Visit to a specialist maker of research vehicles that sells through dealers to universities. Its customers teach car-like navigation and need a four-wheeled robot chassis that steers its front wheels as a car does and arrives with its navigation kit fitted. Volume: 200 a year.

**Work**
- Carry 285 kg besides the kit, all of it over the rear axle if the user wants.
- 20 km/h on the level; three hours at walking pace.
- Loaded, climb a 10-degree ramp 20 m long, and hold there without power.
- Loaded, cross a 60 mm kerb.
- Follow a 2.4 m radius, measured at the middle of the front axle.
- Stay 75 mm clear of the ground, even on a bump with the full load.

**Size**
- Drive straight through a 900 mm doorway.
- At most 1.75 m long, 1.35 m high and 210 kg unladen, for the dealers' vans and ramps.

**Given**
- 48 V, with 2,400 W of rated motor power in all. IP44.
- Users' equipment bolts down with M6 screws on a 25 mm grid.
- The kit has a 3D lidar 104 mm across, a depth camera, a computer, and a touch screen of 292 x 200 mm with VESA 100 holes. The screen faces a person standing ahead of the robot. No blind sector of the lidar may exceed 20 degrees.

**Handling and safety**
- Students push the screen (200 N) and step on the rear bumper (800 N).
- It must stop by itself when its front or rear touches something, and at an emergency button.
- A dealer's technician, alone, changes fuses and takes out the battery without unloading the deck.

**The maker**
It is a sheet-metal, welding and machining shop. It won't make moulds or press tools for this volume, and its deburring tumbler takes nothing longer than 300 mm.

## Design

**Where the weight goes**

The hardest case is the whole payload over the rear axle: 285 kg, or 2,800 N. My working mass is 171 kg, 156 for the chassis and 15 for the kit. A tally piece by piece comes nearer 189 kg, so I use that for loads, which makes 474 kg laden.

The payload should never rest on sheet metal. Two slotted aluminium rails stand 350 mm apart, directly over two long frame tubes, 40 x 40 x 2 mm. The deck cover has 14 mm holes round the rivet nuts, whose heads are as high as the sheet is thick, so the rails bear on the nuts and, through them, on the tubes. An 8 mm plate on the rails gives 104 M6 holes at 25 mm. Each tube carries 1,400 N about 79 mm behind its damper: 111 N m over 3,500 mm³ is 32 MPa.

**One motor, and a gear ratio that can't please everyone**

Climbing 10 degrees laden takes 474 x 9.81 x sin 10° x 0.21 = 170 N m at the wheels, about 185 with rolling resistance. Gearless hub motors would each have to give over 90 N m. One 2 kW motor through two spur stages and a bought differential needs 19 N m, and leaves 400 W of the allowance for steering.

The stages are 22:62 and 17:63, together 10.44:1. At 3,000 rpm the 420 mm tyres do 22.7 km/h. The motor's 6.4 N m become 63 N m at the wheels at 95 per cent efficiency, and its 25 N m peak becomes 248, within the differential's 400. Climbing on rated torque alone would need 30:1, which cuts the speed to 8 km/h. I keep the speed and climb on overload. Continuous slopes are then limited to about 3 degrees laden.

A spring-applied 32 N m brake on the motor's tail holds 334 N m at the wheels, twice what the ramp asks. It would lock the rear wheels of an empty robot on the move, so hydraulic discs on all four wheels do the stopping, and it closes 3 s later. If its supply fails or is switched off, it closes at once. An empty robot then skids and may spin; a 24 V buffer for this coil and the hydraulic brakes has to be worked out.

**Springs for 189 kg and for 474 kg**

Both axles are rigid. Each sits on a welded swing frame that pivots on one ball joint, with a lateral rod and two dampers. Independent suspension would need arms and joints for each wheel, and jointed drive shafts at the rear. The two swing frames share their pieces.

The damper stands 150 mm from the ball and the axle 220, so the payload puts 2,800 x 220 / 150 / 2 = 2,050 N on each rear damper. A main spring of 260 N/mm takes that in 8 mm. Alone, it would bounce the empty robot at 10 Hz or more. A 14 N/mm tender spring in series brings that to 3 Hz or less and closes after 4 mm. The payload therefore uses 12 of the 24 mm stroke, and the bump stop touches at 20.

**Steering that ignores bumps**

With the rack on the frame, 35 mm of axle travel would shorten the reach of a 114 mm tie rod by 5.5 mm and turn the wheel nearly 4 degrees. The rack housing therefore rides on the axle beam.

I estimate 80 N m at the two kingpins together to turn the wheels at standstill, still to be tested. At full lock the shorter lever is 67 mm, and the rack needs about 1,020 N. A 25 N m geared servo on a pinion of 16.5 mm pitch radius gives 1,515 N, and 3,030 at its peak. The pinion has two bearings of its own, so the reducer's shaft carries only torque.

The driver stops 2 mm short of the rack's 37 mm stops. The wheels then stand at 26 and 22 degrees. True rolling asks 21 of the outer one, and I accept that degree of scrub.

**A bay that opens sideways**

A battery under a lifting deck would mean unloading first. Between the axles, posts and sills form a bay, with the 48 V, 40 Ah pack below and the control box above. Both slide out to the left. All their plugs are on their two ends, behind the skirts. The chassis's blade fuses are in the box's left end. A peg catches the 20 kg pack 230 mm out, so one person can change grip.

**The screen in the lidar's way**

The screen has to stand above the lidar, so its post hides something. A plain 78 mm post would blank about 75 degrees astern. I cut a 56 x 68 mm window at the lidar's height, which leaves two legs of 15 degrees each, and run the screen's leads behind one of them and the aerial lead behind the other. At the window's foot a 200 N push at the screen's middle gives 37 N m over 427 mm³, about 90 MPa in 3 mm S355.

**Making 200 a year**

- Frame, axles and swing frames are sawn tube and laser-cut plate, welded in jigs. Closed tubes need vent holes. Seats that must line up, such as the kingpin eyes, are finished after welding.
- Covers and cabinet are laser-cut and folded. Panels over 300 mm don't fit the tumbler, so their exposed edges are brushed by hand.
- Gear cases and rack housing are milled from block. Gears are hobbed and case-hardened.
- Wheels, dampers, differential, motors, brake calipers, bearings and most electronics are bought. The brake discs are laser-cut and ground, and the control board is my own.

**Leads, hoses and order of work**

The loom leaves the bay through 40 mm grommets and runs under the deck. The motor's three phases and sensor lead hang in a slack loop between one clip on the rear bulkhead and one on the gear case. The front brake hoses cross above the kingpins, where steering only twists them.

The frame is welded and coated first, and its bay is filled. The axles are built on the bench and hung on ball, rod and dampers. Shell, bumpers, rails, wheels and cabinet follow. Toe is set at the tie rods.

**Against the brief**

- Payload: met. I estimate 190 kg on each rear wheel on the level. On the 10-degree ramp the weight shifts back and makes it about 215, too much for a wheel rated for 200. The wheels are therefore bought only with their maker's word for at least 240 kg at 25 km/h, a tenth above my estimate; they may be heavier. At rest the rear axle's tubes bear 215 x 9.81 x 158 / 5,620 = 59 MPa, of 235.
- Speed: met, 22.7 km/h.
- Run time: to be tested. 1,920 Wh at an estimated 300 W is six hours.
- Ramp: torque met, 185 of 248 N m; motor heating over 20 m to be tested. Holding: met by calculation.
- Kerb: missed from standstill. The payload alone asks 285 x 9.81 x 0.21 x 0.70 = 411 N m of the rear wheels. A run-up of about 0.6 m/s should do it, to be tested. With the robot's own share, 2 x 190 kg on the rear wheels, a standing start takes 380 x 9.81 x 0.21 x 0.70 = 548 N m. That needs a stronger differential, a gear that leaves only 22.7 x 248 / 548 = 10 km/h of the 20 asked, and a grip of 0.70 / 0.714 = 0.98 on the kerb's edge, which the tyres may not have: will the buyer accept the run-up?
- Turning: met, 2.1 m.
- Ground clearance: to be tested. It is 84 mm under the belly screws at full bump, which leaves only 9 mm for tyre squash. If the tyres take more, the dampers need a shorter bump stroke.
- Doorway: met, 816 mm over the front bumper with the wheels straight. At full lock the tyres reach about 900 mm, so it must enter straight.
- Length 1,576 mm, height 1,200 mm: met.
- Mass: met, at 171 kg or at the tally's 189; to be weighed.
- 48 V: met. Drive and steering use all 2,400 W, and the brake unit's 120 W pump motor comes on top. Unless the buyer leaves it out of the count, the drive motor must shrink by as much.
- IP44: to be tested. The control box and cabinet have gaskets, and the box's plugs are IP67. Several bought parts outside them, such as screen, lidar, steering motor, parking brake, lamps and charging socket, have no stated rating yet, and must be bought with one.
- Grid: met. Screen: mounted on its VESA 100 holes, facing forward and tilted up 28 degrees. Camera and computer: in the cabinet.
- Lidar: met, two blind sectors of at most 17 degrees, leads included.
- Screen push: at the top edge it bends the post with 200 x 275 / 427 = 129 MPa, of S355's 355. The twist from a push at a corner is still to be calculated. The cabinet's 1.5 mm lid under it is to be tested.
- Foot on the rear bumper: met. At the bar's end, 218 mm outside the arm, it gives 174 N m over 2,040 mm³, or 85 MPa of S235's 235, and the nearer M12 screw pulls 9.1 kN, of about 49 for class 8.8.
- Stopping: missed for anything that doesn't meet the bumpers' rubber contact edges. They feel only from 174 to 206 mm above the floor. The rear bar and edge are 785 mm long, as wide as the axle over its tyres; 710 would leave 37 mm of each tyre uncovered. Both ends also need contact edges above these, up to the screen but out of the lidar's and the camera's sight, and below them, as far down as kerb and ramp allow; their places, brackets and leads have to be worked out. Nor can an edge 38 mm deep stop it from 20 km/h: 5.56² / (2 x 0.038) is about 41 g. It needs a scanner that brakes before contact; a speed limit instead would give up the 20 km/h. The rest is to be tested: edges and button work a safety relay without the processor. A robot stopped against something stays stopped; it has to be switched off and pushed clear with the brake's lever held up. On the ramp a laden one would then run away with 474 x 9.81 x sin 10° = 807 N, so the lever has no latch: let go, it springs back and the brake shuts.
- Service: met. The chassis's blade fuses need the left skirt off, four screws; the kit's need the cabinet's front off. The battery needs both skirts off, and so does the bolted main fuse, for which the control box slides out.

The model that follows doesn't have the contact edges above and below the bumpers yet, nor the 24 V buffer, nor anything that slows it before contact. They hold up its release; the kerb and the pump motor wait for the buyer.

design.py (build123d, millimetres) builds the pieces and their assembly, and ends with product, the parts list, where each made piece names the folder of its shop programs. Its other words: bodies: what moves as one, the first standing still; joins: how the copies of a body hold; joints: a tree, each at 0 in the pose drawn; stops: copies that meet at the end of a range; loops: pins that close a linkage; couples: gears, screws, belts and cables; rolls: how it runs on the floor; springs: their two ends; cables: drawn only; order: each copy with the way it comes from, and how far; show: about six seconds of the product at work; along: threaded on before the wire is fixed; bends: pressed aside as the other moves; carries: the load of its use; yearly: how many are made in a year; spec: the ratings, loads, sizes and flows of such a product; drives: what moves each axis; tools: tool points with their payload; tolerances: datums, sizes and fits that matter, by piece. Part 1 of 7:

FILE: design.py
"""Ackermann research chassis with a navigation kit. The nose points to -y, the robot's left is +x."""
import functools
import math

from build123d import *


# ---- Grease nipple, DIN 71412 A
GREASE_NIPPLE_D = 6  # thread, major diameter
GREASE_NIPPLE_DEEP = 5.5  # length of the thread
GREASE_NIPPLE_AF = 7  # hexagon, across flats
GREASE_NIPPLE_BODY = 3  # height of the hexagon
GREASE_NIPPLE_ANGLE = 0  # the head's lean from the thread's axis
GREASE_NIPPLE_Z = 3  # height at which the head's axis leaves the thread's
GREASE_NIPPLE_OUT = 0  # along the head's axis to its foot
GREASE_NIPPLE_HEAD = 6.5  # diameter of the head's bead, which the coupler grips

# ---- P-clip
P_CLIP_D = 16  # diameter of the cable, pipe or hose that it holds
P_CLIP_W = 12  # width of the steel band
P_CLIP_T = 0.8  # thickness of the band
P_CLIP_LINER = 1.5  # thickness of the rubber under the band
P_CLIP_BEND = 1.5  # inner radius of the upper leg's bend
P_CLIP_HOLE = 5.3  # screw hole
P_CLIP_HX = 14.5  # from the bundle's axis to the screw
P_CLIP_END = 20.5  # from the bundle's axis to the legs' end
P_CLIP_RUN = 7.0  # straight rubber on the lower leg
P_CLIP_ARC = 294  # how far the rubber goes round the loop
P_CLIP_WIDE = 14.4  # width over the rubber

# ---- Wheels. Stations along an axle count outward from the robot's middle.
AXLE_Y, AXLE_Z, TRACK = 425, 210, 665
TYRE_D, TYRE_W, TREAD_BLOCKS = 420, 120, 28  # tyre 120/70-10
RIM_D, RIM_W, RIM_LIP_D, RIM_WALL, RIM_WEB = 254, 88, 280, 4, 12  # rim 10 x 3.50
HUB_FACE, HUB_FLANGE_D, HUB_FLANGE, HUB_BARREL_D = 355, 124, 17, 62
STUD_CIRCLE, PILOT_D, PILOT_L, NUT_CONE = 100, 58, 10, 20  # wheel face 4 x 100, M12 x 1.5, 60 degree seats
STUD_L, STUD_HOLE, STUD_HEAD = 42, 13, (18, 4)  # pressed in from behind
DISC_D, DISC_T = 170, 4
DISC_AT = HUB_FACE - HUB_FLANGE - DISC_T
BRACKET_AT, BRACKET_T, BRACKET_R = 273, 12, 32  # caliper bracket: 80 bar twist it with 260 N m, 90 MPa
CALIPER_HOLES = [(80, -22), (80, 22)]
B6205, B6204, B6203, B6006, B61905, B51104 = (25, 52, 15), (20, 47, 14), (17, 40, 12), (30, 55, 13), (25, 42, 9), (20, 35, 10)  # bore, outside, width
RACE_DEPTH = 1  # a bearing's raceway
NUT_SEAT, AXLE_END = 352, 378  # the M16 nut at each wheel
SEAT_FIT, HOUSING_FIT, SLIP, LEAD_IN = 0.01, 0.02, 0.04, 0.5  # a turning bearing's seat is over size, its housing (N7) and a pilot under size
STILL_FIT, END_PLAY = 0.02, 0.2  # a seat that stands still is under size; the second housing of a pair is that much deeper

# ---- Frame of square tube
TUBE, TUBE_WALL, TUBE_R = 40, 2, 4
SKIN = 1.5  # panels
EDGE_BREAK, PLATE_CHAMFER, GRID_MOUTH = 0.3, 0.5, 6.4  # cut edges that a hand meets: on panels and gear case, round the deck plate, at its threads
DECK_Z = 500
FRAME_Z = DECK_Z - SKIN - TUBE / 2  # middle of the top tubes
UNDER_FRAME = FRAME_Z - TUBE / 2
FRAME_X, FRAME_END = 175, 640
END_Y = FRAME_END - TUBE / 2
FRONT_POST_X, CROSSBAR_Z = 102, 322
BAY_Y, SILL_Z, TIE_X, SHELF_Z = 160, 145, 244, 342  # battery bay
BAY_FACE, BAY_FLOOR = BAY_Y + TUBE / 2, SILL_Z + TUBE / 2
SHELF_X, BAY_SCREW_Y = FRAME_X + TUBE, 80
WING_X, WING_BACK = 198, 20  # outboard of the posts the bay's front is set back, for the steered tyres at full lock and bump
BELLY_SCREW_X, BULKHEAD_SCREW_Z = (-230, -70, 70, 230), (205, 425)
END_PLATE_T, LUG_T, TAB_T, VENT = 12, 4, 6, 5
TAB_X, TAB_Y, TAB_L, TAB_W = 210, (-618, -208, 208, 618), 28, 30
GUARD_Z, GUARD_H, GUARD_HOLES, GUARD_PITCH = 240, 36, 4, 34
TAIL_PLATE_Z, TAIL_PLATE_H, CHARGE_AT, AERIAL_AT = 345, 160, (110, 15), (-110, 15)
FRAME_SLEEVE, ARM_SLEEVE, BUMPER_SLEEVE = (10, 1.5), (16, 2.5), (18, 2.5)  # outside and wall of the sleeves that keep a through bolt from crushing a tube
RIVET_NUT = {5: (7, 10, 1, 12, 5.5), 6: (9, 13, 1.5, 14, 6.5)}  # hole, head, head's height, depth, thread's length

# ---- Bumpers
BUMPER_Z, BUMPER_Y, BAR_DEPTH, EDGE_DEPTH = 190, 730, 20, 38
BUMPER_STRAIGHT, BUMPER_SWEEP, BUMPER_R, BUMPER_TIP = 285, 45, 90, 36
REAR_BUMPER_W = 785  # as wide as the rear axle over its tyres
EDGE_LEAD_IN, EDGE_LEAD_HOLE = 13.5, 7  # a contact edge's lead runs inside the right arm, that far from its middle
POST_FOOT = BUMPER_Z + TUBE / 2 + END_PLATE_T

# ---- Body shell
WAIST_Z, WAIST_X, NOSE_Y, TAIL_Y, NOSE_CORNER, TAIL_CORNER = 468, 312, -705, 690, 63, 45
SIDE_SLOPE, NOSE_SLOPE, TAIL_SLOPE, CORNER_SLOPE = 22, 17, 47, 36  # how far each slope runs in from the waist
SIDE_R = 6  # inside the deck's long edges
APRON_TOP, SEAM = WAIST_Z - 2, 0.8  # where the upright bends of nose and tail end; the gap of a welded corner
NOSE_DROP, NOSE_CHIN, NOSE_EDGE, NOSE_SIDE, NOSE_RETURN = 92, 108, 62, 40, 42
TAIL_BAND, TAIL_GAP, TAIL_EDGE, TAIL_SIDE, TAIL_RETURN = 16, 140, 50, 38, 75
HEAD_LAMP_X, HEAD_LAMP_DROP, HEAD_LAMP_W, HEAD_LAMP_H, HEAD_LAMP_STUD = 192, 32, 92, 42, 32
VENT_W, VENT_TOP, VENT_H, SLASH_X, SLASH_DROP, SLASH_L, SLASH_W, SLASH_LEAN = 48, 20, 42, 38, 56, 34, 9, 30
MARKER_D, MARKER_HOLE, MARKER_DROP, MARKER_ALONG, REAR_MARKER_Y = 34, 22, 19, 64, 618
TAIL_LAMP_D, TAIL_LAMP_HOLE, TAIL_LAMP_X, TAIL_MARKER_X, TAIL_LAMP_DROP = 44, 32, 234, 184, 25
SWITCH_X, SWITCH_DOWN, SWITCH_HOLE, GAUGE_W, GAUGE_H = 100, 25, 22.3, 58, 24  # 22 mm panel switches
KNEE_Z, SKIRT_FOOT_X, SKIRT_FOOT_Z, SKIRT_TOP_Y, SKIRT_RETURN = 340, 285, 130, 255, 32
SKIRT_LEAN = math.degrees(math.atan2(WAIST_X - SKIRT_FOOT_X, KNEE_Z - SKIRT_FOOT_Z))
SKIRT_SCREWS = [(274, 185), (288, 300)]  # x and z
PLATE_T = 2  # bulkheads, belly plate, brackets
BULKHEAD_Y = BAY_FACE + RIVET_NUT[5][2]
SKIRT_Y = BULKHEAD_Y + PLATE_T + SKIN
UNIT_Z, UNIT_PITCH = 275, (150, 80)  # controller and brake unit on the bulkheads
LOOM_X, LOOM_Z, LOOM_HOLE, HOSE_AT = 258, 395, 40, (250, 468)  # holes in the bulkheads' wings; the hoses run above the control box's way out
GUIDE_REACH, GUIDE_Y, GUIDE_HOLE, GUIDE_MOUTH, FRONT_HOSE_X, HOSE_X = 20, 420, 25, 10, 105, 230  # open eyes that carry the loom and the hoses
GUIDE_X = FRAME_X - TUBE / 2 - GUIDE_REACH

# ---- Deck
RAIL_W, RAIL_H, RAIL_FROM, RAIL_TO, RAIL_CAP = 40, 25, -535, 605, 4
SLOT_W, SLOT_LIP, SLOT_DEEP, SLOT_ROOM = 8.2, 4.5, 12.2, 18  # slot 8 of the 40 series
RAIL_TOP, RAIL_SEAT, RAIL_COUNTERBORE = DECK_Z + RAIL_H, SLOT_DEEP + 6.3, 12  # the screws' heads lie under the slot
RAIL_SCREW_Y = (-490, -110, 240, 580)
DECK_PLATE_W, DECK_PLATE_L, DECK_PLATE_T, DECK_PLATE_Y, DECK_PLATE_PITCH = 392, 260, 8, 434, 99
NOTCH_W, NOTCH_FLOOR, NOTCH_D, GRID_PITCH, GRID = 130, 92, 38, 25, (13, 8)

# ---- Suspension, as it lies at the rear; the front one is the same, turned half round
BALL_Y, SWING_Z = 205, 148
SWING_TOP = SWING_Z + TUBE / 2
SWING_NOSE_Y, SWING_NOSE_L, BRACE_ANGLE, SWING_FROM = 241, 56, 30, 318
PIVOT_BALL, PIVOT_RING, PIVOT_EYE_R = (16, 21, 28.58), (32, 15), 23  # ISO 12240-1 series K: bore, width and ball
FORK_PLAY = 0.4  # a fork's lugs are welded on a gauge block that much wider than the ball, and their bolt draws them in
LATERAL_AF, LATERAL_THREAD, LATERAL_LUG_T, LATERAL_LUG_TOP, BALL_LUG_T = 19, 26, 15, 258, 8
WASHER = {10: (10.5, 20, 2), 12: (13, 24, 2.5), 16: (17, 30, 3)}
LATERAL_L = FRAME_X + FRONT_POST_X
ROD_END = {10: (14, 10.5, 28, 19.05, 48, 29), 12: (16, 12, 32, 22.23, 54, 33)}  # ISO 12240-4: ball's width, eye's width, eye, ball, length, thread
ROD_END_OUT = 34  # from a small rod end's ball to the rod
LATERAL_GAP = ROD_END[12][0] / 2 + WASHER[12][2]
LATERAL_Y = FRAME_END - TUBE - LATERAL_LUG_T - LATERAL_GAP
SWING_TO = LATERAL_Y - LATERAL_GAP - END_PLATE_T
DAMPER_Y, DAMPER_LUG_H, EYE_W = 355, 28, 20
DAMPER_LOW, DAMPER_HIGH = SWING_TOP + DAMPER_LUG_H, UNDER_FRAME - DAMPER_LUG_H
DAMPER_L, BUMP_STROKE, REBOUND_STROKE, SPRING_SEAT, SPRING_HEAD = DAMPER_HIGH - DAMPER_LOW, 24, 17, 36, 28
TENDER_WIRE, TENDER_COILS, TENDER_L, COUPLER_T = 5, 3, 24, 3  # 14 N/mm: the empty robot rides on the tender springs at 3 Hz; they close after 4 of the stroke
SPRING_D, SPRING_WIRE, SPRING_COILS = 58, 11, 5.5  # 260 N/mm: the full load, all of it on the deck plate, takes 8 more, and 0.9 g on top of that reaches the bump stop
SPRING_FROM = SPRING_SEAT + TENDER_L + COUPLER_T
DAMPER_BODY, DAMPER_BODY_D, BUMP_STOP_GAP, DAMPER_CUP, PISTON_AT = 150, 34, 20, 20, 96  # the bump stop meets the body after that much stroke
AXLE_TUBE_D, AXLE_TUBE_WALL = 48, 4
PERCH_T, PERCH_W, PERCH_L, PERCH_SCREW = 4, 50, 96, 35
BUMP, REBOUND, ROLL = 9.5, 6.3, 4  # degrees about the ball, to the dampers' own stops: 35 up and 25 down at the axle

# ---- Steering
KINGPIN_X, KINGPIN_D, KINGPIN_FOOT_D, KINGPIN_AF, KNUCKLE = 255, 20, 15, 24, (36, 50, 64)
YOKE_T, YOKE_R, YOKE_W, YOKE_WEB, YOKE_TIP, YOKE_FACED = 10, 12, 60, 209, 19, 0.5  # both legs are milled inside once the axle is welded
SHIM, KNUCKLE_PLAY = (KINGPIN_FOOT_D, 28, 2.75), 0.25  # the kingpin's nut clamps only this washer and the lower leg
YOKE_LOW, YOKE_HIGH, YOKE_EYE = -KNUCKLE[2] / 2 - KNUCKLE_PLAY - SHIM[2], KNUCKLE[2] / 2 + B51104[2], YOKE_T - YOKE_FACED
BUSH = (20, 23, 20)
THRUST_CAP_D, NIPPLE_Z = 40, -6  # grease goes in between the bushes, up through the thrust bearing, and out under its cap's lip
ARM_X, ARM_Y, ARM_T = 270, -515, 10
RACK_Y, RACK_Z, RACK_D, RACK_END_X, RACK_L = -485, 247, 22, 160, 348
RACK_PITCH_LINE, RACK_FLAT, RACK_FLAT_L, RACK_TEETH, RACK_TRAVEL = 7.5, 5, 30, 21, 37
TIE_ROD_Z = RACK_Z - RACK_FLAT - ROD_END[10][0] / 2
TIE_ROD_L, TIE_ROD_AF = math.hypot(ARM_X - RACK_END_X, ARM_Y - RACK_Y), 17  # half a turn of a rod end sets the toe by half a degree
HOUSING_W, HOUSING_FRONT, HOUSING_BACK, HOUSING_UNDER, HOUSING_OVER, HOUSING_CROWN = 120, 25, 31, 19, 56, 64  # about the rack
HOUSING_SCREWS = [(x, y) for x in (-42, 42) for y in (-18, 20)]
RACK_BUSH_D, RACK_BUSH_L, BOOT_SEAT_D, BOOT_SEAT_L, BOOT_END, BOOT_WALL = 25, 22, 34, 12, 142, 1.8
CUFF_D, CUFF_L = 20.5, 8  # the rack's groove for a boot's small end
RACK_STOP = HOUSING_W / 2 + BOOT_SEAT_L + RACK_TRAVEL
REDUCER_W, REDUCER_PILOT, REDUCER_CIRCLE, REDUCER_L = 60, 50, 70, 190  # planetary reducer, flange 60
PINION_ROOM, ENCODER_PITCH, PILOT_DEPTH, HOUSING_THREADS = B61905[1] - HOUSING_FIT, 54, 4, {4: 10, 5: 12, 6: 13}
PINION_NOSE, REDUCER_SHAFT_L, STEERING_KEY_L = 22, 48, 32  # the steering pinion's front end, before the rack's axis
RACK_BRACKET_T, RACK_BRACKET_W, RACK_TONGUE_W = 4, 124, 100

# ---- Rear drive
MODULE_1, PINION_TEETH, LAY_WHEEL_TEETH, MODULE_2, LAY_TEETH, FINAL_TEETH, BACKLASH = 1.5, 22, 62, 2, 17, 63, 0.08
PINION_W, PINION_BORE, LAY_WHEEL_W, LAY_SEAT_D, FINAL_W, FINAL_BORE, FINAL_CIRCLE = 20, 16, 18, 20, 24, 70, 90
PINION_Z = RACK_Z + RACK_PITCH_LINE + MODULE_1 * PINION_TEETH / 2
LAY_AT = MODULE_2 * (LAY_TEETH + FINAL_TEETH) / 2
MOTOR_AT = LAY_AT + MODULE_1 * (PINION_TEETH + LAY_WHEEL_TEETH) / 2
DRIVE_RATIO = LAY_WHEEL_TEETH / PINION_TEETH * FINAL_TEETH / LAY_TEETH
FINAL_FROM, LAY_WHEEL_FROM, PINION_FROM = -4, 24, 23
CASE_TILT, CASE_R, CASE_MOTOR_R, CASE_WALL, CASE_RIM, CASE_RIM_T = 60, 76, 66, 7, 16, 10
CASE_ROOM, CASE_FACE, CASE_PILOT_D, PLUG_R, LAY_RELIEF = 44, 62, 44, 62, 33
DOWEL_D = 6
DOWEL_SLOT_L, DOWEL_SLOT_W = 7, DOWEL_D + SLIP  # the cover takes the dowel beside the axle in a reamed hole, and the far one in a slot that points at it
CASE_THREAD, SEALING_RING = 12, (12.2, 16, 1.5)  # the flanges' blind threads; DIN 7603 under each plug
LEVEL_PLUG_AT = (70, 36)  # behind and above the axle: 1.1 l of SAE 75W-90 stand at this hole's lip, and the lay wheel dips 9 into them
CORD, GROOVE_W, GROOVE_DEEP, FLANGE_RING, MOTOR_RING, SPLIT_RING_IN = 2, 2.7, 1.5, 54, 80, 2  # O-rings, squeezed by a quarter
CARRIER_SEAT, LAY_SEAT = B6006[1], B6203[1]  # H7: the outer rings stand still under their load, and slide in by hand
MOTOR_D, MOTOR_L, MOTOR_PILOT_D, MOTOR_CIRCLE = 124, 135, 70, 104
BRAKE_D, BRAKE_L, BRAKE_CIRCLE, BRAKE_BORE, BRAKE_HOLE = 148, 63.9, 132, 25, 43  # 32 N m: twice the full load on 10 degrees; it closes once the robot stands
LEVER_AT, LEVER_L, LEVER_PIN, LEVER_SWING = 48, 160, 8, 10  # its hand release, which points at the tail
TERMINAL_BOX, TERMINAL_AT, GLAND_D, GLAND_L = (40, 24, 52), 40, 22, 12  # on the motor, that far from its face
CORE_D, POWER_LEAD_D = 6.5, 17  # a single core of 10 mm2; two of them with the signal cores, in a sheath
CLIP_SPACER, CLIP_THREAD, CLIP_LEGS = 20, 11, 2 * P_CLIP_T + 0.2  # a P-clip at each end of the motor leads' slack loop
CLIP_OUT = CLIP_SPACER + P_CLIP_T + P_CLIP_LINER + P_CLIP_D / 2
FRAME_CLIP_AT, AXLE_CLIP_AT, LOOP_Z, LOOP_R = (122, 245), (75, MOTOR_D / 2 + 2), 195, 36  # on the rear bulkhead and on the motor case
AXLE_FLANGE_D, AXLE_FLANGE_T, AXLE_CIRCLE, SEAL, SEAL_DEPTH = 104, 10, 82, (25, 35, 7), 11
TUBE_END, REAR_BEARING_AT, CUP_END, FRONT_BEARING_AT = 291, 300, 322, 296
SPLINE_TEETH, SPLINE_FROM, SPLINE_L, SHAFT_D, HUB_BORE = 20, 5, 28, 32, 22
HUB_MODULE, HUB_TEETH, HUB_SPLINE_AT, RUN_OUT = 0.8, 29, 329, 10  # the spline that drives a rear hub: 37 MPa under the parking brake
KEY = {5: (18, 3, 2.3), 6: (18, 3.5, 2.8), 8: (20, 4, 3.3)}  # DIN 6885 by width: a usual length, depth in the shaft, depth in the hub

# Turned pieces: (diameter, length) from the inner end on
THREAD_END = [(13, 3, "relief"), (16, AXLE_END - NUT_SEAT - 1)]
HUB_END = [(HUB_FLANGE_D, HUB_FLANGE), (PILOT_D - 0.1, PILOT_L)]
STUB_STEPS = [(AXLE_TUBE_D, BRACKET_T + 5), (32, FRONT_BEARING_AT - BRACKET_AT - BRACKET_T - 5), (B6205[0] - STILL_FIT, B6205[2] - 1),
              (B6204[0] - STILL_FIT, NUT_SEAT - FRONT_BEARING_AT - B6205[2] - 1), *THREAD_END]
FRONT_HUB_FROM = FRONT_BEARING_AT - 2
FRONT_HUB_STEPS = [(HUB_BARREL_D - 0.1, HUB_FACE - HUB_FLANGE - FRONT_HUB_FROM), *HUB_END]
SLEEVE_L = NUT_SEAT - B6204[2] - FRONT_BEARING_AT - B6205[2]
FRONT_HUB_BORES = [(B6205[1] - HOUSING_FIT, B6205[2] + 2), (42, SLEEVE_L - END_PLAY), (B6204[1] - HOUSING_FIT, HUB_FACE + PILOT_L - NUT_SEAT + B6204[2] + END_PLAY)]
SLEEVE_STEPS, SLEEVE_BORES = [(30, SLEEVE_L - 6), (28, 6)], [(20.2, SLEEVE_L)]
REAR_HUB_FROM = REAR_BEARING_AT + B6205[2]
REAR_HUB_STEPS = [(33, 9), (44, DISC_AT - REAR_HUB_FROM - 10), (HUB_BARREL_D - 0.1, DISC_T + 1), *HUB_END]
REAR_HUB_BORES = [(B6205[0], HUB_SPLINE_AT - REAR_HUB_FROM), (HUB_BORE, NUT_SEAT - HUB_SPLINE_AT), (42, HUB_FACE + PILOT_L - NUT_SEAT)]
SHAFT_BODY, CONE_AT, CONE_L = CASE_FACE + AXLE_FLANGE_T + 12, CASE_ROOM + B6006[2] + 0.5, 4  # the spline passes the seal's lip without touching, and a cone lifts the lip onto its track
HALF_SHAFT_STEPS = [(SPLINE_TEETH + 2, SPLINE_L), (17.4, 12, "run-out"), (SPLINE_TEETH + 2, CONE_AT - SPLINE_FROM - SPLINE_L - 12), (SEAL[0], CONE_L, "cone"),
                    (SEAL[0], SHAFT_BODY - CONE_AT - CONE_L), (SHAFT_D, REAR_BEARING_AT - SHAFT_BODY), (B6205[0] + SEAT_FIT, HUB_SPLINE_AT - RUN_OUT - REAR_BEARING_AT),
                    (21, RUN_OUT, "run-out"), (HUB_MODULE * (HUB_TEETH + 2), NUT_SEAT - HUB_SPLINE_AT - 2), *THREAD_END]
TUBE_SPIGOT = AXLE_TUBE_D - 2 * AXLE_TUBE_WALL - 0.4
AXLE_FLANGE_STEPS = [(CASE_PILOT_D - SLIP, 4), (AXLE_FLANGE_D, AXLE_FLANGE_T), (TUBE_SPIGOT, 6)]
AXLE_FLANGE_BORES = [(SEAL[1], SEAL_DEPTH), (30, AXLE_FLANGE_T + 10 - SEAL_DEPTH)]
CUP_STEPS = [(TUBE_SPIGOT, 6), (HUB_BARREL_D, CUP_END - TUBE_END)]
CUP_BORES = [(SHAFT_D + 3, REAR_BEARING_AT - TUBE_END + 3), (44, 3), (B6205[1], B6205[2]), (55, 2.15, "circlip"), (B6205[1], CUP_END - REAR_HUB_FROM - 2.15)]
LAY_PINION_FROM, LAY_PINION_W = FINAL_FROM - 1, LAY_WHEEL_FROM - FINAL_FROM + 1
LAY_SHAFT_STEPS = [(B6203[0] + SEAT_FIT, B6203[2] - 1), (23, CASE_ROOM + LAY_PINION_FROM), (MODULE_2 * (LAY_TEETH + 2), LAY_PINION_W),
                   (LAY_SEAT_D + 0.04, CASE_ROOM - LAY_WHEEL_FROM), (B6203[0] + SEAT_FIT, B6203[2] - 1)]
LAY_WHEEL_STEPS = [(MODULE_1 * (LAY_WHEEL_TEETH + 2), LAY_WHEEL_W), (32, CASE_ROOM - LAY_WHEEL_FROM - LAY_WHEEL_W)]
LAY_WHEEL_BORES = [(LAY_SEAT_D, CASE_ROOM - LAY_WHEEL_FROM)]
PINION_STEPS, PINION_BORES = [(MODULE_1 * (PINION_TEETH + 2), PINION_W)], [(PINION_BORE, PINION_W)]
STEERING_PINION_FROM = PILOT_DEPTH - HOUSING_BACK
STEERING_PINION_STEPS = [(B61905[0] - STILL_FIT, B61905[2]), (28, -STEERING_PINION_FROM - B61905[2] - PINION_W / 2), *PINION_STEPS,
                         (28, PINION_NOSE - B61905[2] - PINION_W / 2), (B61905[0] - STILL_FIT, B61905[2])]
STEERING_PINION_BORES = [(PINION_BORE, PINION_NOSE - STEERING_PINION_FROM)]
FINAL_STEPS, FINAL_BORES = [(MODULE_2 * (FINAL_TEETH + 2), FINAL_W)], [(FINAL_BORE, FINAL_W)]
KINGPIN_HEAD = YOKE_HIGH + YOKE_EYE + 1  # clear of the upper leg
KINGPIN_STEPS = [(30, 6), (KINGPIN_D - SLIP, KINGPIN_HEAD - YOKE_LOW - SHIM[2]), (KINGPIN_FOOT_D - SLIP, 11.5), (9.5, 3, "relief"), (12, 18)]
RACK_BUSH_STEPS, RACK_BUSH_BORES = [(RACK_BUSH_D - SLIP, RACK_BUSH_L), (BOOT_SEAT_D, BOOT_SEAT_L)], [(RACK_D, RACK_BUSH_L + BOOT_SEAT_L)]
RACK_END_STEPS = [(RACK_D - 0.06, RACK_L / 2 - BOOT_END), (CUFF_D, CUFF_L, "boot"), (RACK_D - 0.06, BOOT_END - CUFF_L - RACK_STOP - 1.3), (21, 1.3, "circlip")]
RACK_STEPS = [*RACK_END_STEPS, (RACK_D - 0.06, 2 * RACK_STOP), *RACK_END_STEPS[::-1]]

# ---- Battery and control box
BATTERY = (450, 250, 150)
BATTERY_Z, POD, POD_Y, POD_Z = BAY_FLOOR + SKIN, (60, 36, 44), 34, 104  # a pod on each end carries a socket that looks along the skirt
BATTERY_FOOT, BATTERY_KEY, BATTERY_PEG, BATTERY_PULL = TIE_X + 12, (60, 10), (-210, 105), 230  # a notch in the foot's right end takes the tray's stop; a peg catches the pack half way out
CONTROLLER_X, CONTROLLER_OUT, CONTROLLER_SIDE, HOSE_PORT_X = 40, 30, (64, 20), 62  # its supply socket on top; motor leads at the left, signals at the right; the brake unit's ports
BOX_W, BOX_D, BOX_H, BOX_FOOT, BOX_FOOT_H, BOX_STOP_W = 380, 260, 84, 232, 11, 120
BOX_Z, GASKET_T, GASKET_GAP = SHELF_Z + TUBE / 2 + SKIN, 3, 2  # foam gaskets, and what they are squeezed to
LID_GAP, LID_LAP, LID_SCREW_X, LID_SCREW_Z = 1.2, 16, 150, BOX_H - 8
BOARD_W, BOARD_D, BOARD_T, BOARD_PITCH, BOARD_AT, STANDOFF_L = 130, 84, 1.6, (60, 74), (-75, 82), 8
EAR_T, EAR_REACH, COIL_PORT, SIDE_PORT_Z = 3, 8, 12, 34
# Plugs and blade fuses are on the box's two ends, where a hand reaches them once a skirt is off. One lead to a plug, and no two plugs of a size are keyed alike
SENSOR_D, SIGNAL_D, POWER_D, AERIAL_D, SOCKET_BACK, SOCKET_NOSE = 12, 20, 30, 12, 11, 13
PLUG_L, ELBOW_AT, ELBOW_L = {12: 48, 20: 60, 30: 78}, 70, 55  # a straight plug's length by its thread; an angled one's height and reach
PORT_PITCH, LOW_ROW, HIGH_ROW, POWER_Y, DASH_PORT_Y = 54, 389, 419, 100, 52
PORTS = {**{name: (SENSOR_D, -1, (k - 2) * PORT_PITCH, HIGH_ROW) for k, name in enumerate(("nose lamps", "front edge", "stop", "rear edge", "tail lamps"))},
         **{name: (SIGNAL_D, -1, (k - 1.5) * PORT_PITCH, LOW_ROW) for k, name in enumerate(("kit", "brake", "steering", "controller"))},
         "dash": (SENSOR_D, 1, DASH_PORT_Y, HIGH_ROW), "aerial": (AERIAL_D, 1, DASH_PORT_Y, LOW_ROW),
         "supply": (POWER_D, 1, -POWER_Y, LOOM_Z), "drive": (POWER_D, 1, POWER_Y, LOOM_Z)}  # thread, end, y, z
POD_X = BOX_W / 2 + ELBOW_AT  # the battery's sockets lie under the angled plugs
FUSE_AT, FUSE_CUT, FUSE_FLANGE, FUSE_BACK, FUSE_PITCH = (-18, 403), (60, 40), (88, 50, 4), 26, 74  # the fuse panel in the left end
BOX_UNITS = {"Steering driver": ((64, 90, 28), (-92, -80)), "Converter 12 V": ((64, 74, 32), (8, -85)), "Fuse block": ((60, 44, 24), (110, -POWER_Y)),
             "Edge evaluator": ((44, 56, 34), (-100, 2)), "Safety relay": ((44, 56, 34), (-20, 2)), "Converter 24 V": ((64, 74, 32), (70, -4)),
             "Radio receiver": ((44, 28, 14), (32, 106)), "Contactor": ((44, 44, 44), (112, 92))}  # size, place
FUSE_STUDS, CONTACTOR_STUDS, STUD_D = [(20, -10), (0, -10), (20, 10)], [(6, 12), (-6, -12)], 8  # for ring lugs, bolted from above: in, out, minus; in, out
BOARD_PLUGS = {"tail lamps": (-48, 34), "stop loop": (-33, 34), "dash": (-16, 34), "supply": (12, 35), "radio": (28, 34), "contactor": (46, 34), "watchdog": (-44, 20),
               "kit bus": (-28, 20), "edges": (-10, 20), "nose lamps": (10, 20), "brake bus": (28, 20), "drive bus": (48, 20), "battery bus": (48, 6)}

# ---- Navigation kit
CABINET_W, CABINET_FRONT, CABINET_BACK, CABINET_TOP, FRONT_CORNER, BACK_CORNER = 560, -672, -542, 848, 55, 15
CABINET_Y, CABINET_D = (CABINET_FRONT + CABINET_BACK) / 2, CABINET_BACK - CABINET_FRONT
PLINTH_T, PLINTH_OUT, LID_SHOWS, CABINET_FLANGE = 10, 7, 10, 30
WALL_LOW, WALL_HIGH = DECK_Z + PLINTH_T + 1, CABINET_TOP - LID_SHOWS
FRONT_SCREW_X, FRONT_SCREW_Z = (-200, -100, 0, 100, 200), (523, 830)
CABINET_SCREW_Y, CABINET_LEAD = (-625, -580), (-120, -580)
CAMERA_Z, WINDOW_W, WINDOW_H, CAMERA, CAMERA_PITCH = 598, 92, 34, (90, 25, 25), 45
GLASS_T, GLASS_LAP, FLOOR_BAR = 2, 6, (30, 116, 8)
FRONT_W, JAMB_X, JAMB_LAP = CABINET_W - 2 * FRONT_CORNER - 1.6, 213, 14  # the front's gasket lies on two jambs and the flanges of lid and floor
CAMERA_BACK, CAMERA_FOOT, CAMERA_STUD_X = CABINET_FRONT + SKIN + GLASS_T + 1 + CAMERA[1], 22, 24
PORT_Y, PORT_Z, PORT_HOLE = -588, (562, 594), 20.2
FOOT_END, FOOT_T, FOOT_H, FOOT_SCREW_Y, FOOT_SCREW_X, FOOT_SCREW_Z = -262, 4, 52, (-440, -285), 140, 560
WALL_UNITS = {"Computer": ((180, 130, 52), (-25, 735)), "Router": ((100, 76, 26), (145, 760)), "CAN adapter": ((64, 40, 20), (150, 620)), "Lidar box": ((64, 64, 30), (-164, 778)),
              "Kit fuse block": ((60, 50, 44), (CABINET_LEAD[0], 620))}
IMU, IMU_AT = (44, 36, 18), (100, -610)
PEDESTAL_W, PEDESTAL_D, PEDESTAL_H, PEDESTAL_FOOT, PEDESTAL_SCREW = 174, 120, 55, 103, (96, 46)
PEDESTAL_Y, PEDESTAL_TOP = CABINET_FRONT + 2 + PEDESTAL_D / 2, CABINET_TOP + PEDESTAL_H
LIDAR_D, LIDAR_Y, LIDAR_BASE, LIDAR_WINDOW, LIDAR_CAP, LIDAR_PEG = 104, -616, 18, 60, 14, 44
LIDAR_HEADING, LIDAR_PLUG_L = 150, 34  # its M12 socket looks to the right and back
DISPLAY_W, DISPLAY_H, DISPLAY_D, DISPLAY_TILT, DISPLAY_AT, VESA = 292, 200, 42, 28, (0, -634, 1112), 100  # VESA 100, M4
SCREEN_W, SCREEN_H, ANTENNA_L, ANTENNA_D, ANTENNA_OUT = 262, 160, 170, 10, 27
POST_W, POST_T, POST_CHEEK, POST_TAB, LEAD_Z = 78, 3, 15, 22, 874
POST_WINDOW = (56, LIDAR_WINDOW + 8)  # the lidar sees 22 degrees to each side of astern through the post; each leg hides 15
POST_Y, KIT_LEAD_HOLE, DISPLAY_PORT_X = PEDESTAL_Y + PEDESTAL_D / 2, 25, (-18, 0, 18)  # aerial, video and touch, supply

CLEAR = {3: 3.4, 4: 4.5, 5: 5.5, 6: 6.6, 8: 9, 10: 11, 12: 13, 16: 17}  # clearance holes
PITCH = {3: 0.5, 4: 0.7, 5: 0.8, 6: 1, 8: 1.25, 10: 1.5, 12: 1.75, 16: 2}
CLINCH = {4: (5.4, 7.9, 2), 5: (6.4, 8.7, 2), 6: (8.7, 11, 4)}  # shank, body, height
STANDOFF_D, SUNK_HEAD = 4.2, 13.5  # ISO 10642 M6

X, Y, Z = Vector(1, 0, 0), Vector(0, 1, 0), Vector(0, 0, 1)
SIDES = (-1, 1)
ON_BASE = (Align.CENTER, Align.CENTER, Align.MIN)
HANGING = (Align.CENTER, Align.CENTER, Align.MAX)


# ---- Features that many pieces share; each adds to the piece that is being built
def at(point, up=Z, along=None):
    """A place whose z points along up, and whose x points along along."""
    up = Vector(up)
    return Location(Plane(Vector(point), along if along is not None else (Y if abs(up.X) > 0.9 else X), up))


def polar(radius, angle):
    return radius * math.cos(math.radians(angle)), radius * math.sin(math.radians(angle))


def bolt_circle(diameter, count, start=0, centre=0):
    return [(centre + polar(diameter / 2, a)[0], polar(diameter / 2, a)[1]) for a in (start + 360 * k / count for k in range(count))]


def corners(width, depth):
    return [(a * width / 2, b * depth / 2) for a in SIDES for b in SIDES]


def mirrored(half):
    """An outline from its right half."""
    return [*half, *[(-x, y) for x, y in reversed(half)]]


def drill(plane, spots, diameter, depth):
    """Holes that go depth down from the plane."""
    add([Solid.make_cylinder(diameter / 2, depth, Plane(plane.from_local_coords(spot), plane.x_dir, -plane.z_dir)) for spot in spots], mode=Mode.SUBTRACT)


def bore(plane, spots, diameter, depth):
    """Holes for a fit, with a lead-in at the mouth."""
    drill(plane, spots, diameter, depth)
    add([Solid.make_cone(diameter / 2 + LEAD_IN, diameter / 2, LEAD_IN, Plane(plane.from_local_coords(spot), plane.x_dir, -plane.z_dir)) for spot in spots], mode=Mode.SUBTRACT)


def pierce(plane, spots, diameter, t):
    """Holes through a sheet that lies on the plane."""
    drill(plane.offset(t), spots, diameter, t)


def panel(plane, outline, t, radius=0):
    """A flat of sheet on the plane."""
    face = Face(Wire.make_polygon([(x, y, 0) for x, y in outline]))
    face = face.fillet_2d(radius, face.vertices()) if radius else face
    extrude(plane * face, amount=t, dir=plane.z_dir)


def oblong(x0, y0, x1, y1):
    return [(x0, y0), (x1, y0), (x1, y1), (x0, y1)]


def setback(angle, t, r=None):
    """From the sharp outside corner back to where the bend begins."""
    return ((r or t) + t) * math.tan(math.radians(abs(angle)) / 2)


def bend(plane, middle, heading, width, angle, t, r=None):
    """Bends the sheet on from an edge that looks along heading, up if angle is positive. Gives the plane of the next flat, with y pointing on."""
    r = r or t
    out = plane.x_dir * polar(1, heading)[0] + plane.y_dir * polar(1, heading)[1]
    start = Plane(plane.from_local_coords(middle), out.cross(plane.z_dir), plane.z_dir)
    axis = Axis(start.from_local_coords((0, 0, t + r if angle > 0 else -r)), start.x_dir * math.copysign(1, angle))
    section = Face(Wire.make_polygon([start.from_local_coords((x, 0, z)) for x, z in oblong(-width / 2, 0, width / 2, t)]))
    add(Solid.revolve(section, abs(angle), axis))
    turned = lambda v: v.rotate(Axis((0, 0, 0), axis.direction), abs(angle))
    return Plane(axis.position + turned(start.origin - axis.position), start.x_dir, turned(start.z_dir))


def flange(plane, middle, heading, width, angle, length, t, r=None):
    """A bend and a square flat of that length after it."""
    flat = bend(plane, middle, heading, width, angle, t, r)
    panel(flat, oblong(-width / 2, 0, width / 2, length), t)
    return flat


def spots_on(plane, points):
    """Where points of the piece fall on a flat."""
    return [tuple(plane.to_local_coords(Vector(p)))[:2] for p in points]


def octagon(width, front, back, front_corner, back_corner):
    """Counter-clockwise, beginning with the front's right end."""
    return mirrored([(width / 2 - front_corner, front), (width / 2, front + front_corner), (width / 2, back - back_corner), (width / 2 - back_corner, back)])


def inset(outline, by):
    """The outline with each edge moved in; edge k runs from corner k to the next."""
    points = [Vector(p) for p in outline]
    by = by if isinstance(by, list) else [by] * len(points)
    normals = [Z.cross(b - a).normalized() for a, b in zip(points, points[1:] + points[:1])]
    moved = []
    for k, point in enumerate(points):
        m, n = normals[k - 1], normals[k]
        turn = m.cross(n).Z
        moved.append((point.X + (by[k - 1] * n.Y - by[k] * m.Y) / turn, point.Y + (by[k] * m.X - by[k - 1] * n.X) / turn))
    return moved


def rim_flange(top, outline, k, angle, t, short=SEAM / 2, r=None):
    """Bends a flat down along edge k of its outline. Gives the next flat's plane, and half the bend's width."""
    a, b = Vector(outline[k]), Vector(outline[(k + 1) % len(outline)])
    half = (b - a).length / 2 - short
    return bend(top, (a + b) / 2, math.degrees(math.atan2(a.X - b.X, b.Y - a.Y)), 2 * half, -angle, t, r), half


def mitred(plane, half, ends, t, short=0):
    """A flat from a bend to two far corners, with room for a seam at each end."""
    (left, length), (right, _) = sorted(spots_on(plane, ends))
    panel(plane, [(-half, 0), (half, 0), (right - SEAM, length - short), (left + SEAM, length - short)], t)


def closed_wall(top, outline, k, angle, length, t):
    """A wall along edge k whose ends run on to meet its neighbours. The corners are TIG welded and dressed."""
    wall, half = rim_flange(top, outline, k, angle, t)
    reach = half + t * math.tan(math.pi / len(outline)) + SEAM / 4
    panel(wall, mirrored([(half, 0), (reach, t), (reach, length)]), t)
    return wall


def break_edges(sheet, t):
    """Bevels a sheet's outline and windows on both sides. Holes, bend reliefs and the ends of tight bends stay as cut."""
    beside, bevels = {}, []
    for face in sheet.faces():
        for edge in face.edges():
            beside.setdefault(edge, []).append(face)
    for edge, faces in beside.items():
        start = edge @ 0
        a, b = (face.normal_at(start) for face in (faces[0], faces[-1]))
        if abs(a.dot(b)) < 0.01 and abs(edge.length - t) > 0.001 and edge.length > 2 * SKIN and not edge.is_closed:
            bevels.append(Solid.sweep(Face(Wire.make_polygon([start, start - a * EDGE_BREAK, start - b * EDGE_BREAK])), Wire([edge])))
    add(bevels, mode=Mode.SUBTRACT)


def contour(steps, inside=False, edge=0.5):
    """Radius and z along a row of turned steps, with a lead-in chamfer on every corner but a groove's. A cone joins its two neighbours."""
    points, z, way = [], 0, -1 if inside else 1
    for k, step in enumerate(steps):
        r, ends = step[0] / 2, []
        if step[2:] == ("cone",):
            z += step[1]
            continue
        for other in (steps[k - 1] if k else None, steps[k + 1] if k + 1 < len(steps) else None):
            drop = 2 * edge if other is None else way * (r - other[0] / 2)
            ends.append(min(edge, drop / 2) if drop > 0 and len(step) == 2 and (other is None or len(other) == 2 or step[0] > 16 and other[2] == "relief") else 0)
        points += [(r - way * ends[0], z)] * bool(ends[0]) + [(r, z + ends[0]), (r, z + step[1] - ends[1])] + [(r - way * ends[1], z + step[1])] * bool(ends[1])
        z += step[1]
    return points


def turn(steps, bores=None, edge=0.5):
    """A round body about z, from z = 0 up."""
    outside = contour(steps, edge=edge)
    inside = contour(bores, True, edge) if bores else [(0, 0), (0, outside[-1][1])]
    revolve(Face(Wire.make_polygon([(r, 0, z) for r, z in outside + inside[::-1]])), Axis.Z)


def length_of(steps):
    return sum(step[1] for step in steps)


def gear_outline(module, teeth, thinner=BACKLASH, tip=1.0, root=1.25):
    """Involute teeth of 20 degrees, the first on +x."""
    pitch_r = module * teeth / 2
    base_r, tip_r, root_r = pitch_r * math.cos(math.radians(20)), pitch_r + tip * module, pitch_r - root * module
    involute = lambda r: math.degrees(math.tan(math.acos(min(base_r / r, 1))) - math.acos(min(base_r / r, 1)))
    half = lambda r: 90 / teeth - math.degrees(thinner / 2 / pitch_r) + involute(pitch_r) - involute(r)
    low = max(base_r, root_r + 0.25 * module)
    foot = half(low) + math.degrees(0.15 * module / root_r)
    edges = []
    for k in range(teeth):
        spot = lambda r, a: (*polar(r, 360 * k / teeth + a), 0)
        edges += [Edge.make_line(spot(root_r, -foot), spot(low, -half(low))),
                  Edge.make_three_point_arc(*[spot(r, -half(r)) for r in (low, (low + tip_r) / 2, tip_r)]),
                  Edge.make_three_point_arc(spot(tip_r, -half(tip_r)), spot(tip_r, 0), spot(tip_r, half(tip_r))),
                  Edge.make_three_point_arc(*[spot(r, half(r)) for r in (tip_r, (low + tip_r) / 2, low)]),
                  Edge.make_line(spot(low, half(low)), spot(root_r, foot)),
                  Edge.make_three_point_arc(spot(root_r, foot), spot(root_r, 180 / teeth), spot(root_r, 360 / teeth - foot))]
    return Face(Wire(edges))


def cut_teeth(module, teeth, start, width):
    gaps = Face(Wire.make_circle(module * (teeth / 2 + 2))) - gear_outline(module, teeth, tip=1.1)
    extrude(Plane.XY.offset(start) * gaps, amount=width, dir=Z, mode=Mode.SUBTRACT)


def hub_keyway(diameter, width, length):
    add(Solid.make_box(diameter / 2 + KEY[width][2], width, length, Plane((0, -width / 2, 0))), mode=Mode.SUBTRACT)


def shaft_keyway(diameter, width, length, middle):
    with BuildSketch(Plane((diameter / 2 - KEY[width][1], 0, middle), Z, X)) as seat:
        SlotOverall(length, width)
    extrude(seat.sketch, amount=width, dir=X, mode=Mode.SUBTRACT)


def tube(length, width=TUBE):
    """Square tube along z, its middle at the origin."""
    with BuildSketch() as section:
        RectangleRounded(width, TUBE, TUBE_R)
        RectangleRounded(width - 2 * TUBE_WALL, TUBE - 2 * TUBE_WALL, TUBE_R - TUBE_WALL, mode=Mode.SUBTRACT)
    extrude(section.sketch, amount=length / 2, both=True)


def round_tube(diameter, wall, length):
    with BuildSketch() as section:
        Circle(diameter / 2)
        Circle(diameter / 2 - wall, mode=Mode.SUBTRACT)
    extrude(section.sketch, amount=length)


def tube_holes(stations, diameter, walls=1, side=1):
    """Holes in the tube's +y wall, or its -y wall, or both."""
    for z in stations:
        drill(Plane((0, side * TUBE / 2, z), X, Y * side), [(0, 0)], diameter, TUBE if walls == 2 else TUBE_WALL)


def hull(*circles):
    """The face that a belt round these (x, y, radius) circles, taken counter-clockwise, encloses."""
    ways = [math.degrees(math.atan2(b[1] - a[1], b[0] - a[0]) - math.acos((a[2] - b[2]) / math.hypot(b[0] - a[0], b[1] - a[1])))
            for a, b in zip(circles, circles[1:] + circles[:1])]
    on = lambda c, angle: Vector(c[0], c[1]) + Vector(polar(c[2], angle))
    edges = []
    for k, circle in enumerate(circles):
        edges.append(Edge.make_three_point_arc(on(circle, ways[k - 1]), on(circle, ways[k - 1] + (ways[k] - ways[k - 1]) % 360 / 2), on(circle, ways[k])))
        edges.append(Edge.make_line(on(circle, ways[k]), on(circles[(k + 1) % len(circles)], ways[k])))
    return Face(Wire(edges))


# ---- Frame. Tubes lie along z; their +y wall is the top, or on a post the side that looks out of the bay
def make_long_tube():
    with BuildPart() as part:
        tube(2 * FRAME_END)
        tube_holes([-y for y in RAIL_SCREW_Y], RIVET_NUT[6][0])
        tube_holes([-y for y in CABINET_SCREW_Y], FRAME_SLEEVE[0] + 0.2, walls=2)
    return part.part


def make_frame_sleeve():
    with BuildPart() as part:
        round_tube(*FRAME_SLEEVE, TUBE)
    return part.part


def make_cross_tube():
    with BuildPart() as part:
        tube(2 * FRAME_X - TUBE)
        tube_holes([0], VENT, side=-1)
    return part.part


def make_bay_post():
    with BuildPart() as part:
        tube(UNDER_FRAME - BAY_FLOOR)
        tube_holes([z - (UNDER_FRAME + BAY_FLOOR) / 2 for z in BULKHEAD_SCREW_Z], RIVET_NUT[5][0])
    return part.part


def make_sill():
    with BuildPart() as part:
        tube(2 * TIE_X + TUBE)
        tube_holes(BELLY_SCREW_X, RIVET_NUT[5][0], side=-1)
    return part.part


def make_floor_tie():
    with BuildPart() as part:
        tube(2 * BAY_Y - TUBE)
        tube_holes([-BAY_SCREW_Y, BAY_SCREW_Y], RIVET_NUT[6][0])
    return part.part


def make_shelf_tube():
    with BuildPart() as part:
        tube(2 * (BAY_FACE - WING_BACK) - 4)
        tube_holes([-BAY_SCREW_Y, BAY_SCREW_Y], RIVET_NUT[6][0])
    return part.part


def make_end_post():
    with BuildPart() as part:
        tube(UNDER_FRAME - POST_FOOT)
    return part.part


def make_crossbar():
    with BuildPart() as part:
        tube(2 * FRONT_POST_X - TUBE)
        tube_holes([0], VENT, side=-1)
    return part.part


def make_end_plate():
    with BuildPart() as part:
        with BuildSketch():
            RectangleRounded(TUBE, TUBE, TUBE_R)
            Circle(12 / 2, mode=Mode.SUBTRACT)  # M12
        extrude(amount=END_PLATE_T)
    return part.part


def make_cover_tab():
    root = SHELF_X - TUBE / 2 - TAB_X
    with BuildPart() as part:
        with BuildSketch() as outline:
            Polygon(*oblong(root, -TAB_W / 2, root + TAB_L, TAB_W / 2), align=None)
            fillet(outline.vertices().group_by(Axis.X)[-1], 6)
            Circle(5 / 2, mode=Mode.SUBTRACT)  # M5
        extrude(amount=TAB_T)
    return part.part

def lug(reach, foot, radius, hole, t):
    """An eye at the origin, on a foot that lies at y = -reach."""
    with BuildSketch() as outline:
        add(hull((0, 0, radius), (-foot / 2, -reach - 1, 1), (foot / 2, -reach - 1, 1)))
        split(bisect_by=Plane((0, -reach, 0), X, Y))
        Circle(hole / 2, mode=Mode.SUBTRACT)
    extrude(outline.sketch, amount=t, dir=Z)


def make_damper_lug():
    with BuildPart() as part:
        lug(DAMPER_LUG_H, 38, 15, 10.3, LUG_T)
    return part.part


def make_ball_lug():
    with BuildPart() as part:
        lug(BALL_Y - BAY_FACE, 34, 19, 16.3, BALL_LUG_T)
    return part.part


def make_lead_guide():
    with BuildPart() as part:
        lug(GUIDE_REACH, 30, 18, GUIDE_HOLE, PLATE_T)
        Box(GUIDE_MOUTH, GUIDE_HOLE, PLATE_T, align=(Align.CENTER, Align.MIN, Align.MIN), mode=Mode.SUBTRACT)
    return part.part


def make_lateral_lug():
    with BuildPart() as part:
        with BuildSketch():
            with Locations((0, (LATERAL_LUG_TOP - SWING_Z - 18) / 2)):
                RectangleRounded(32, LATERAL_LUG_TOP - SWING_Z + 18, 8)
            Circle(12 / 2, mode=Mode.SUBTRACT)  # M12
        extrude(amount=LATERAL_LUG_T)
    return part.part


def make_guard_plate():
    with BuildPart() as part:
        with BuildSketch():
            Rectangle(2 * FRONT_POST_X - TUBE, GUARD_H)
            with GridLocations(GUARD_PITCH, 0, GUARD_HOLES, 1):
                Circle(8, mode=Mode.SUBTRACT)
        extrude(amount=PLATE_T)
    return part.part


def make_tail_plate(brushed=True):
    with BuildPart() as part:
        with BuildSketch():
            RectangleRounded(2 * FRAME_X + 16, TAIL_PLATE_H, 5)
            with Locations(CHARGE_AT):
                Circle(30.4 / 2, mode=Mode.SUBTRACT)
            with Locations(AERIAL_AT):
                Circle(AERIAL_D / 2 + 0.2, mode=Mode.SUBTRACT)
        extrude(amount=PLATE_T)
        if brushed:
            break_edges(part.part, PLATE_T)
    return part.part


def make_battery_tray():
    half, end, stop, slit = BATTERY[1] / 2 + 2 - SKIN, BATTERY_FOOT + 2, BATTERY_KEY[1] - BATTERY_FOOT + SKIN - 0.5, BATTERY_KEY[0] / 2 - 2
    with BuildPart() as part:
        panel(Plane.XY, [(-end, -half), (end, -half), (end, half), (-end, half), (-end, slit + 2), (stop, slit + 2), (stop, -slit - 2), (-end, -slit - 2)], SKIN)
        for side in SIDES:
            flange(Plane.XY, (0, side * half), 90 * side, 2 * end, 90, 22, SKIN)
        flange(Plane.XY, (stop, 0), 180, 2 * slit, 90, 10, SKIN)
        pierce(Plane.XY, corners(2 * TIE_X, 2 * BAY_SCREW_Y), RIVET_NUT[6][1] + 1, SKIN)
        with BuildSketch():
            with GridLocations(140, 0, 3, 1):
                RectangleRounded(105, 170, 20)  # air for the pack
            with Locations((BATTERY_PEG[0] + BATTERY_PULL / 2, BATTERY_PEG[1])):
                SlotCenterToCenter(BATTERY_PULL, 13)
        extrude(amount=SKIN, mode=Mode.SUBTRACT)
    return part.part


def make_box_tray():
    """The control box slides on it, between two guides, against a stop at the right."""
    half, end = BOX_D / 2 + 2 - SKIN, BOX_FOOT + 0.5 - SKIN
    with BuildPart() as part:
        panel(Plane.XY, oblong(-end, -half, end, half), SKIN)
        for side in SIDES:
            flange(Plane.XY, (0, side * half), 90 * side, 2 * end, 90, 12, SKIN)
        flange(Plane.XY, (-end, 0), 180, BOX_STOP_W, 90, 10, SKIN)
        pierce(Plane.XY, corners(2 * SHELF_X, 2 * BAY_SCREW_Y), RIVET_NUT[6][1] + 1, SKIN)
        with BuildSketch():
            with GridLocations(126, 0, 3, 1):
                RectangleRounded(106, 190, 20)
        extrude(amount=SKIN, mode=Mode.SUBTRACT)
    return part.part


def make_belly_plate(brushed=True):
    with BuildPart() as part:
        with BuildSketch():
            RectangleRounded(2 * SKIRT_FOOT_X - 10, 2 * BAY_FACE, 8)
            with Locations(*[(x, side * BAY_Y) for x in BELLY_SCREW_X for side in SIDES]):
                Circle(CLEAR[5] / 2 + 0.25, mode=Mode.SUBTRACT)
        extrude(amount=PLATE_T)
        if brushed:
            break_edges(part.part, PLATE_T)
    return part.part


BULKHEAD_NOTCH = [(28, SWING_TOP + 12), (28, SKIRT_FOOT_Z)]
BULKHEAD_EDGE = [(SKIRT_FOOT_X - 5, SKIRT_FOOT_Z), (WAIST_X - 5, KNEE_Z), (WAIST_X - 5, APRON_TOP), (WAIST_X - SIDE_SLOPE - 4, DECK_Z - 3)]
SKIRT_NUTS, UNIT_NUTS = [(side * x, z) for side in SIDES for x, z in SKIRT_SCREWS], [(x, UNIT_Z + z) for x, z in corners(*UNIT_PITCH)]
HOSE_HOLES = [(side * HOSE_AT[0], HOSE_AT[1]) for side in SIDES]
WING_HOLES = [HOSE_HOLES + [(side * LOOM_X, LOOM_Z) for side in sides] for sides in ((-1,), SIDES)]  # front and rear, as seen from outside
WALL_NUTS = [UNIT_NUTS, UNIT_NUTS + [(-FRAME_CLIP_AT[0] - P_CLIP_HX, FRAME_CLIP_AT[1])]]


def bulkhead_holes(k, wings):
    pierce(Plane.XY, [(side * FRAME_X, z) for side in SIDES for z in BULKHEAD_SCREW_Z], CLEAR[5] + 0.5, PLATE_T)
    pierce(Plane.XY, WALL_NUTS[k], CLINCH[5][0], PLATE_T)
    pierce(wings, SKIRT_NUTS, CLINCH[5][0], PLATE_T)
    pierce(wings, WING_HOLES[k], LOOM_HOLE, PLATE_T)


def make_bulkhead(brushed=True):
    """The rear one. Upright, with y as the height above the floor. Outside the long tubes it reaches up to the deck, against the wheels' spray."""
    with BuildPart() as part:
        panel(Plane.XY, mirrored([*BULKHEAD_NOTCH, *BULKHEAD_EDGE, (WING_X, DECK_Z - 3), (WING_X, UNDER_FRAME - 1)]), PLATE_T, 4)
        bulkhead_holes(1, Plane.XY)
        if brushed:
            break_edges(part.part, PLATE_T)
    return part.part


def make_front_bulkhead(brushed=True):
    """As the rear one, but its wings are joggled back over the sill."""
    low, high, under_tab, sill_end = BAY_FLOOR + 2, UNDER_FRAME - 1, DECK_Z - SKIN - TAB_T - 2, TIE_X + TUBE / 2 + 2
    slant = (WING_BACK - 3 * PLATE_T * (1 - math.cos(math.radians(45)))) / math.sin(math.radians(45))
    with BuildPart() as part:
        panel(Plane.XY, mirrored([*BULKHEAD_NOTCH, (WING_X, SKIRT_FOOT_Z), (WING_X, high)]), PLATE_T)
        for s in SIDES:
            step = bend(Plane.XY, (s * WING_X, (low + high) / 2), 90 - 90 * s, high - low, -45, PLATE_T)
            foot, shoulder, head = (s * ((low + high) / 2 - z) for z in (low, high, under_tab))
            panel(step, [(foot, 0), (shoulder, 0), (shoulder, 3), (head, 3), (head, slant), (foot, slant)], PLATE_T)
            wing = bend(step, ((foot + head) / 2, slant), 90, under_tab - low, 45, PLATE_T)
            root = abs(wing.origin.X)
            rim = [(root, low), (sill_end, low), (sill_end, SKIRT_FOOT_Z), *BULKHEAD_EDGE, (root + 6, DECK_Z - 3), (root + 6, under_tab), (root, under_tab)]
            panel(wing, spots_on(wing, [(s * x, z, 0) for x, z in rim]), PLATE_T)
        bulkhead_holes(0, Plane.XY.offset(-WING_BACK))
        if brushed:
            break_edges(part.part, PLATE_T)
    return part.part


# ---- Bumpers
def bumper_path(out=0):
    """The front bar's middle line, or a line that far ahead of it."""
    radius = BUMPER_R + out
    with BuildLine() as path:
        Line((-BUMPER_STRAIGHT, -out), (BUMPER_STRAIGHT, -out))
        for side in SIDES:
            arc = JernArc((side * BUMPER_STRAIGHT, -out), (side, 0), radius, side * BUMPER_SWEEP)
            Line(arc @ 1, arc @ 1 + (arc % 1) * BUMPER_TIP)
    return Wire(path.edges())
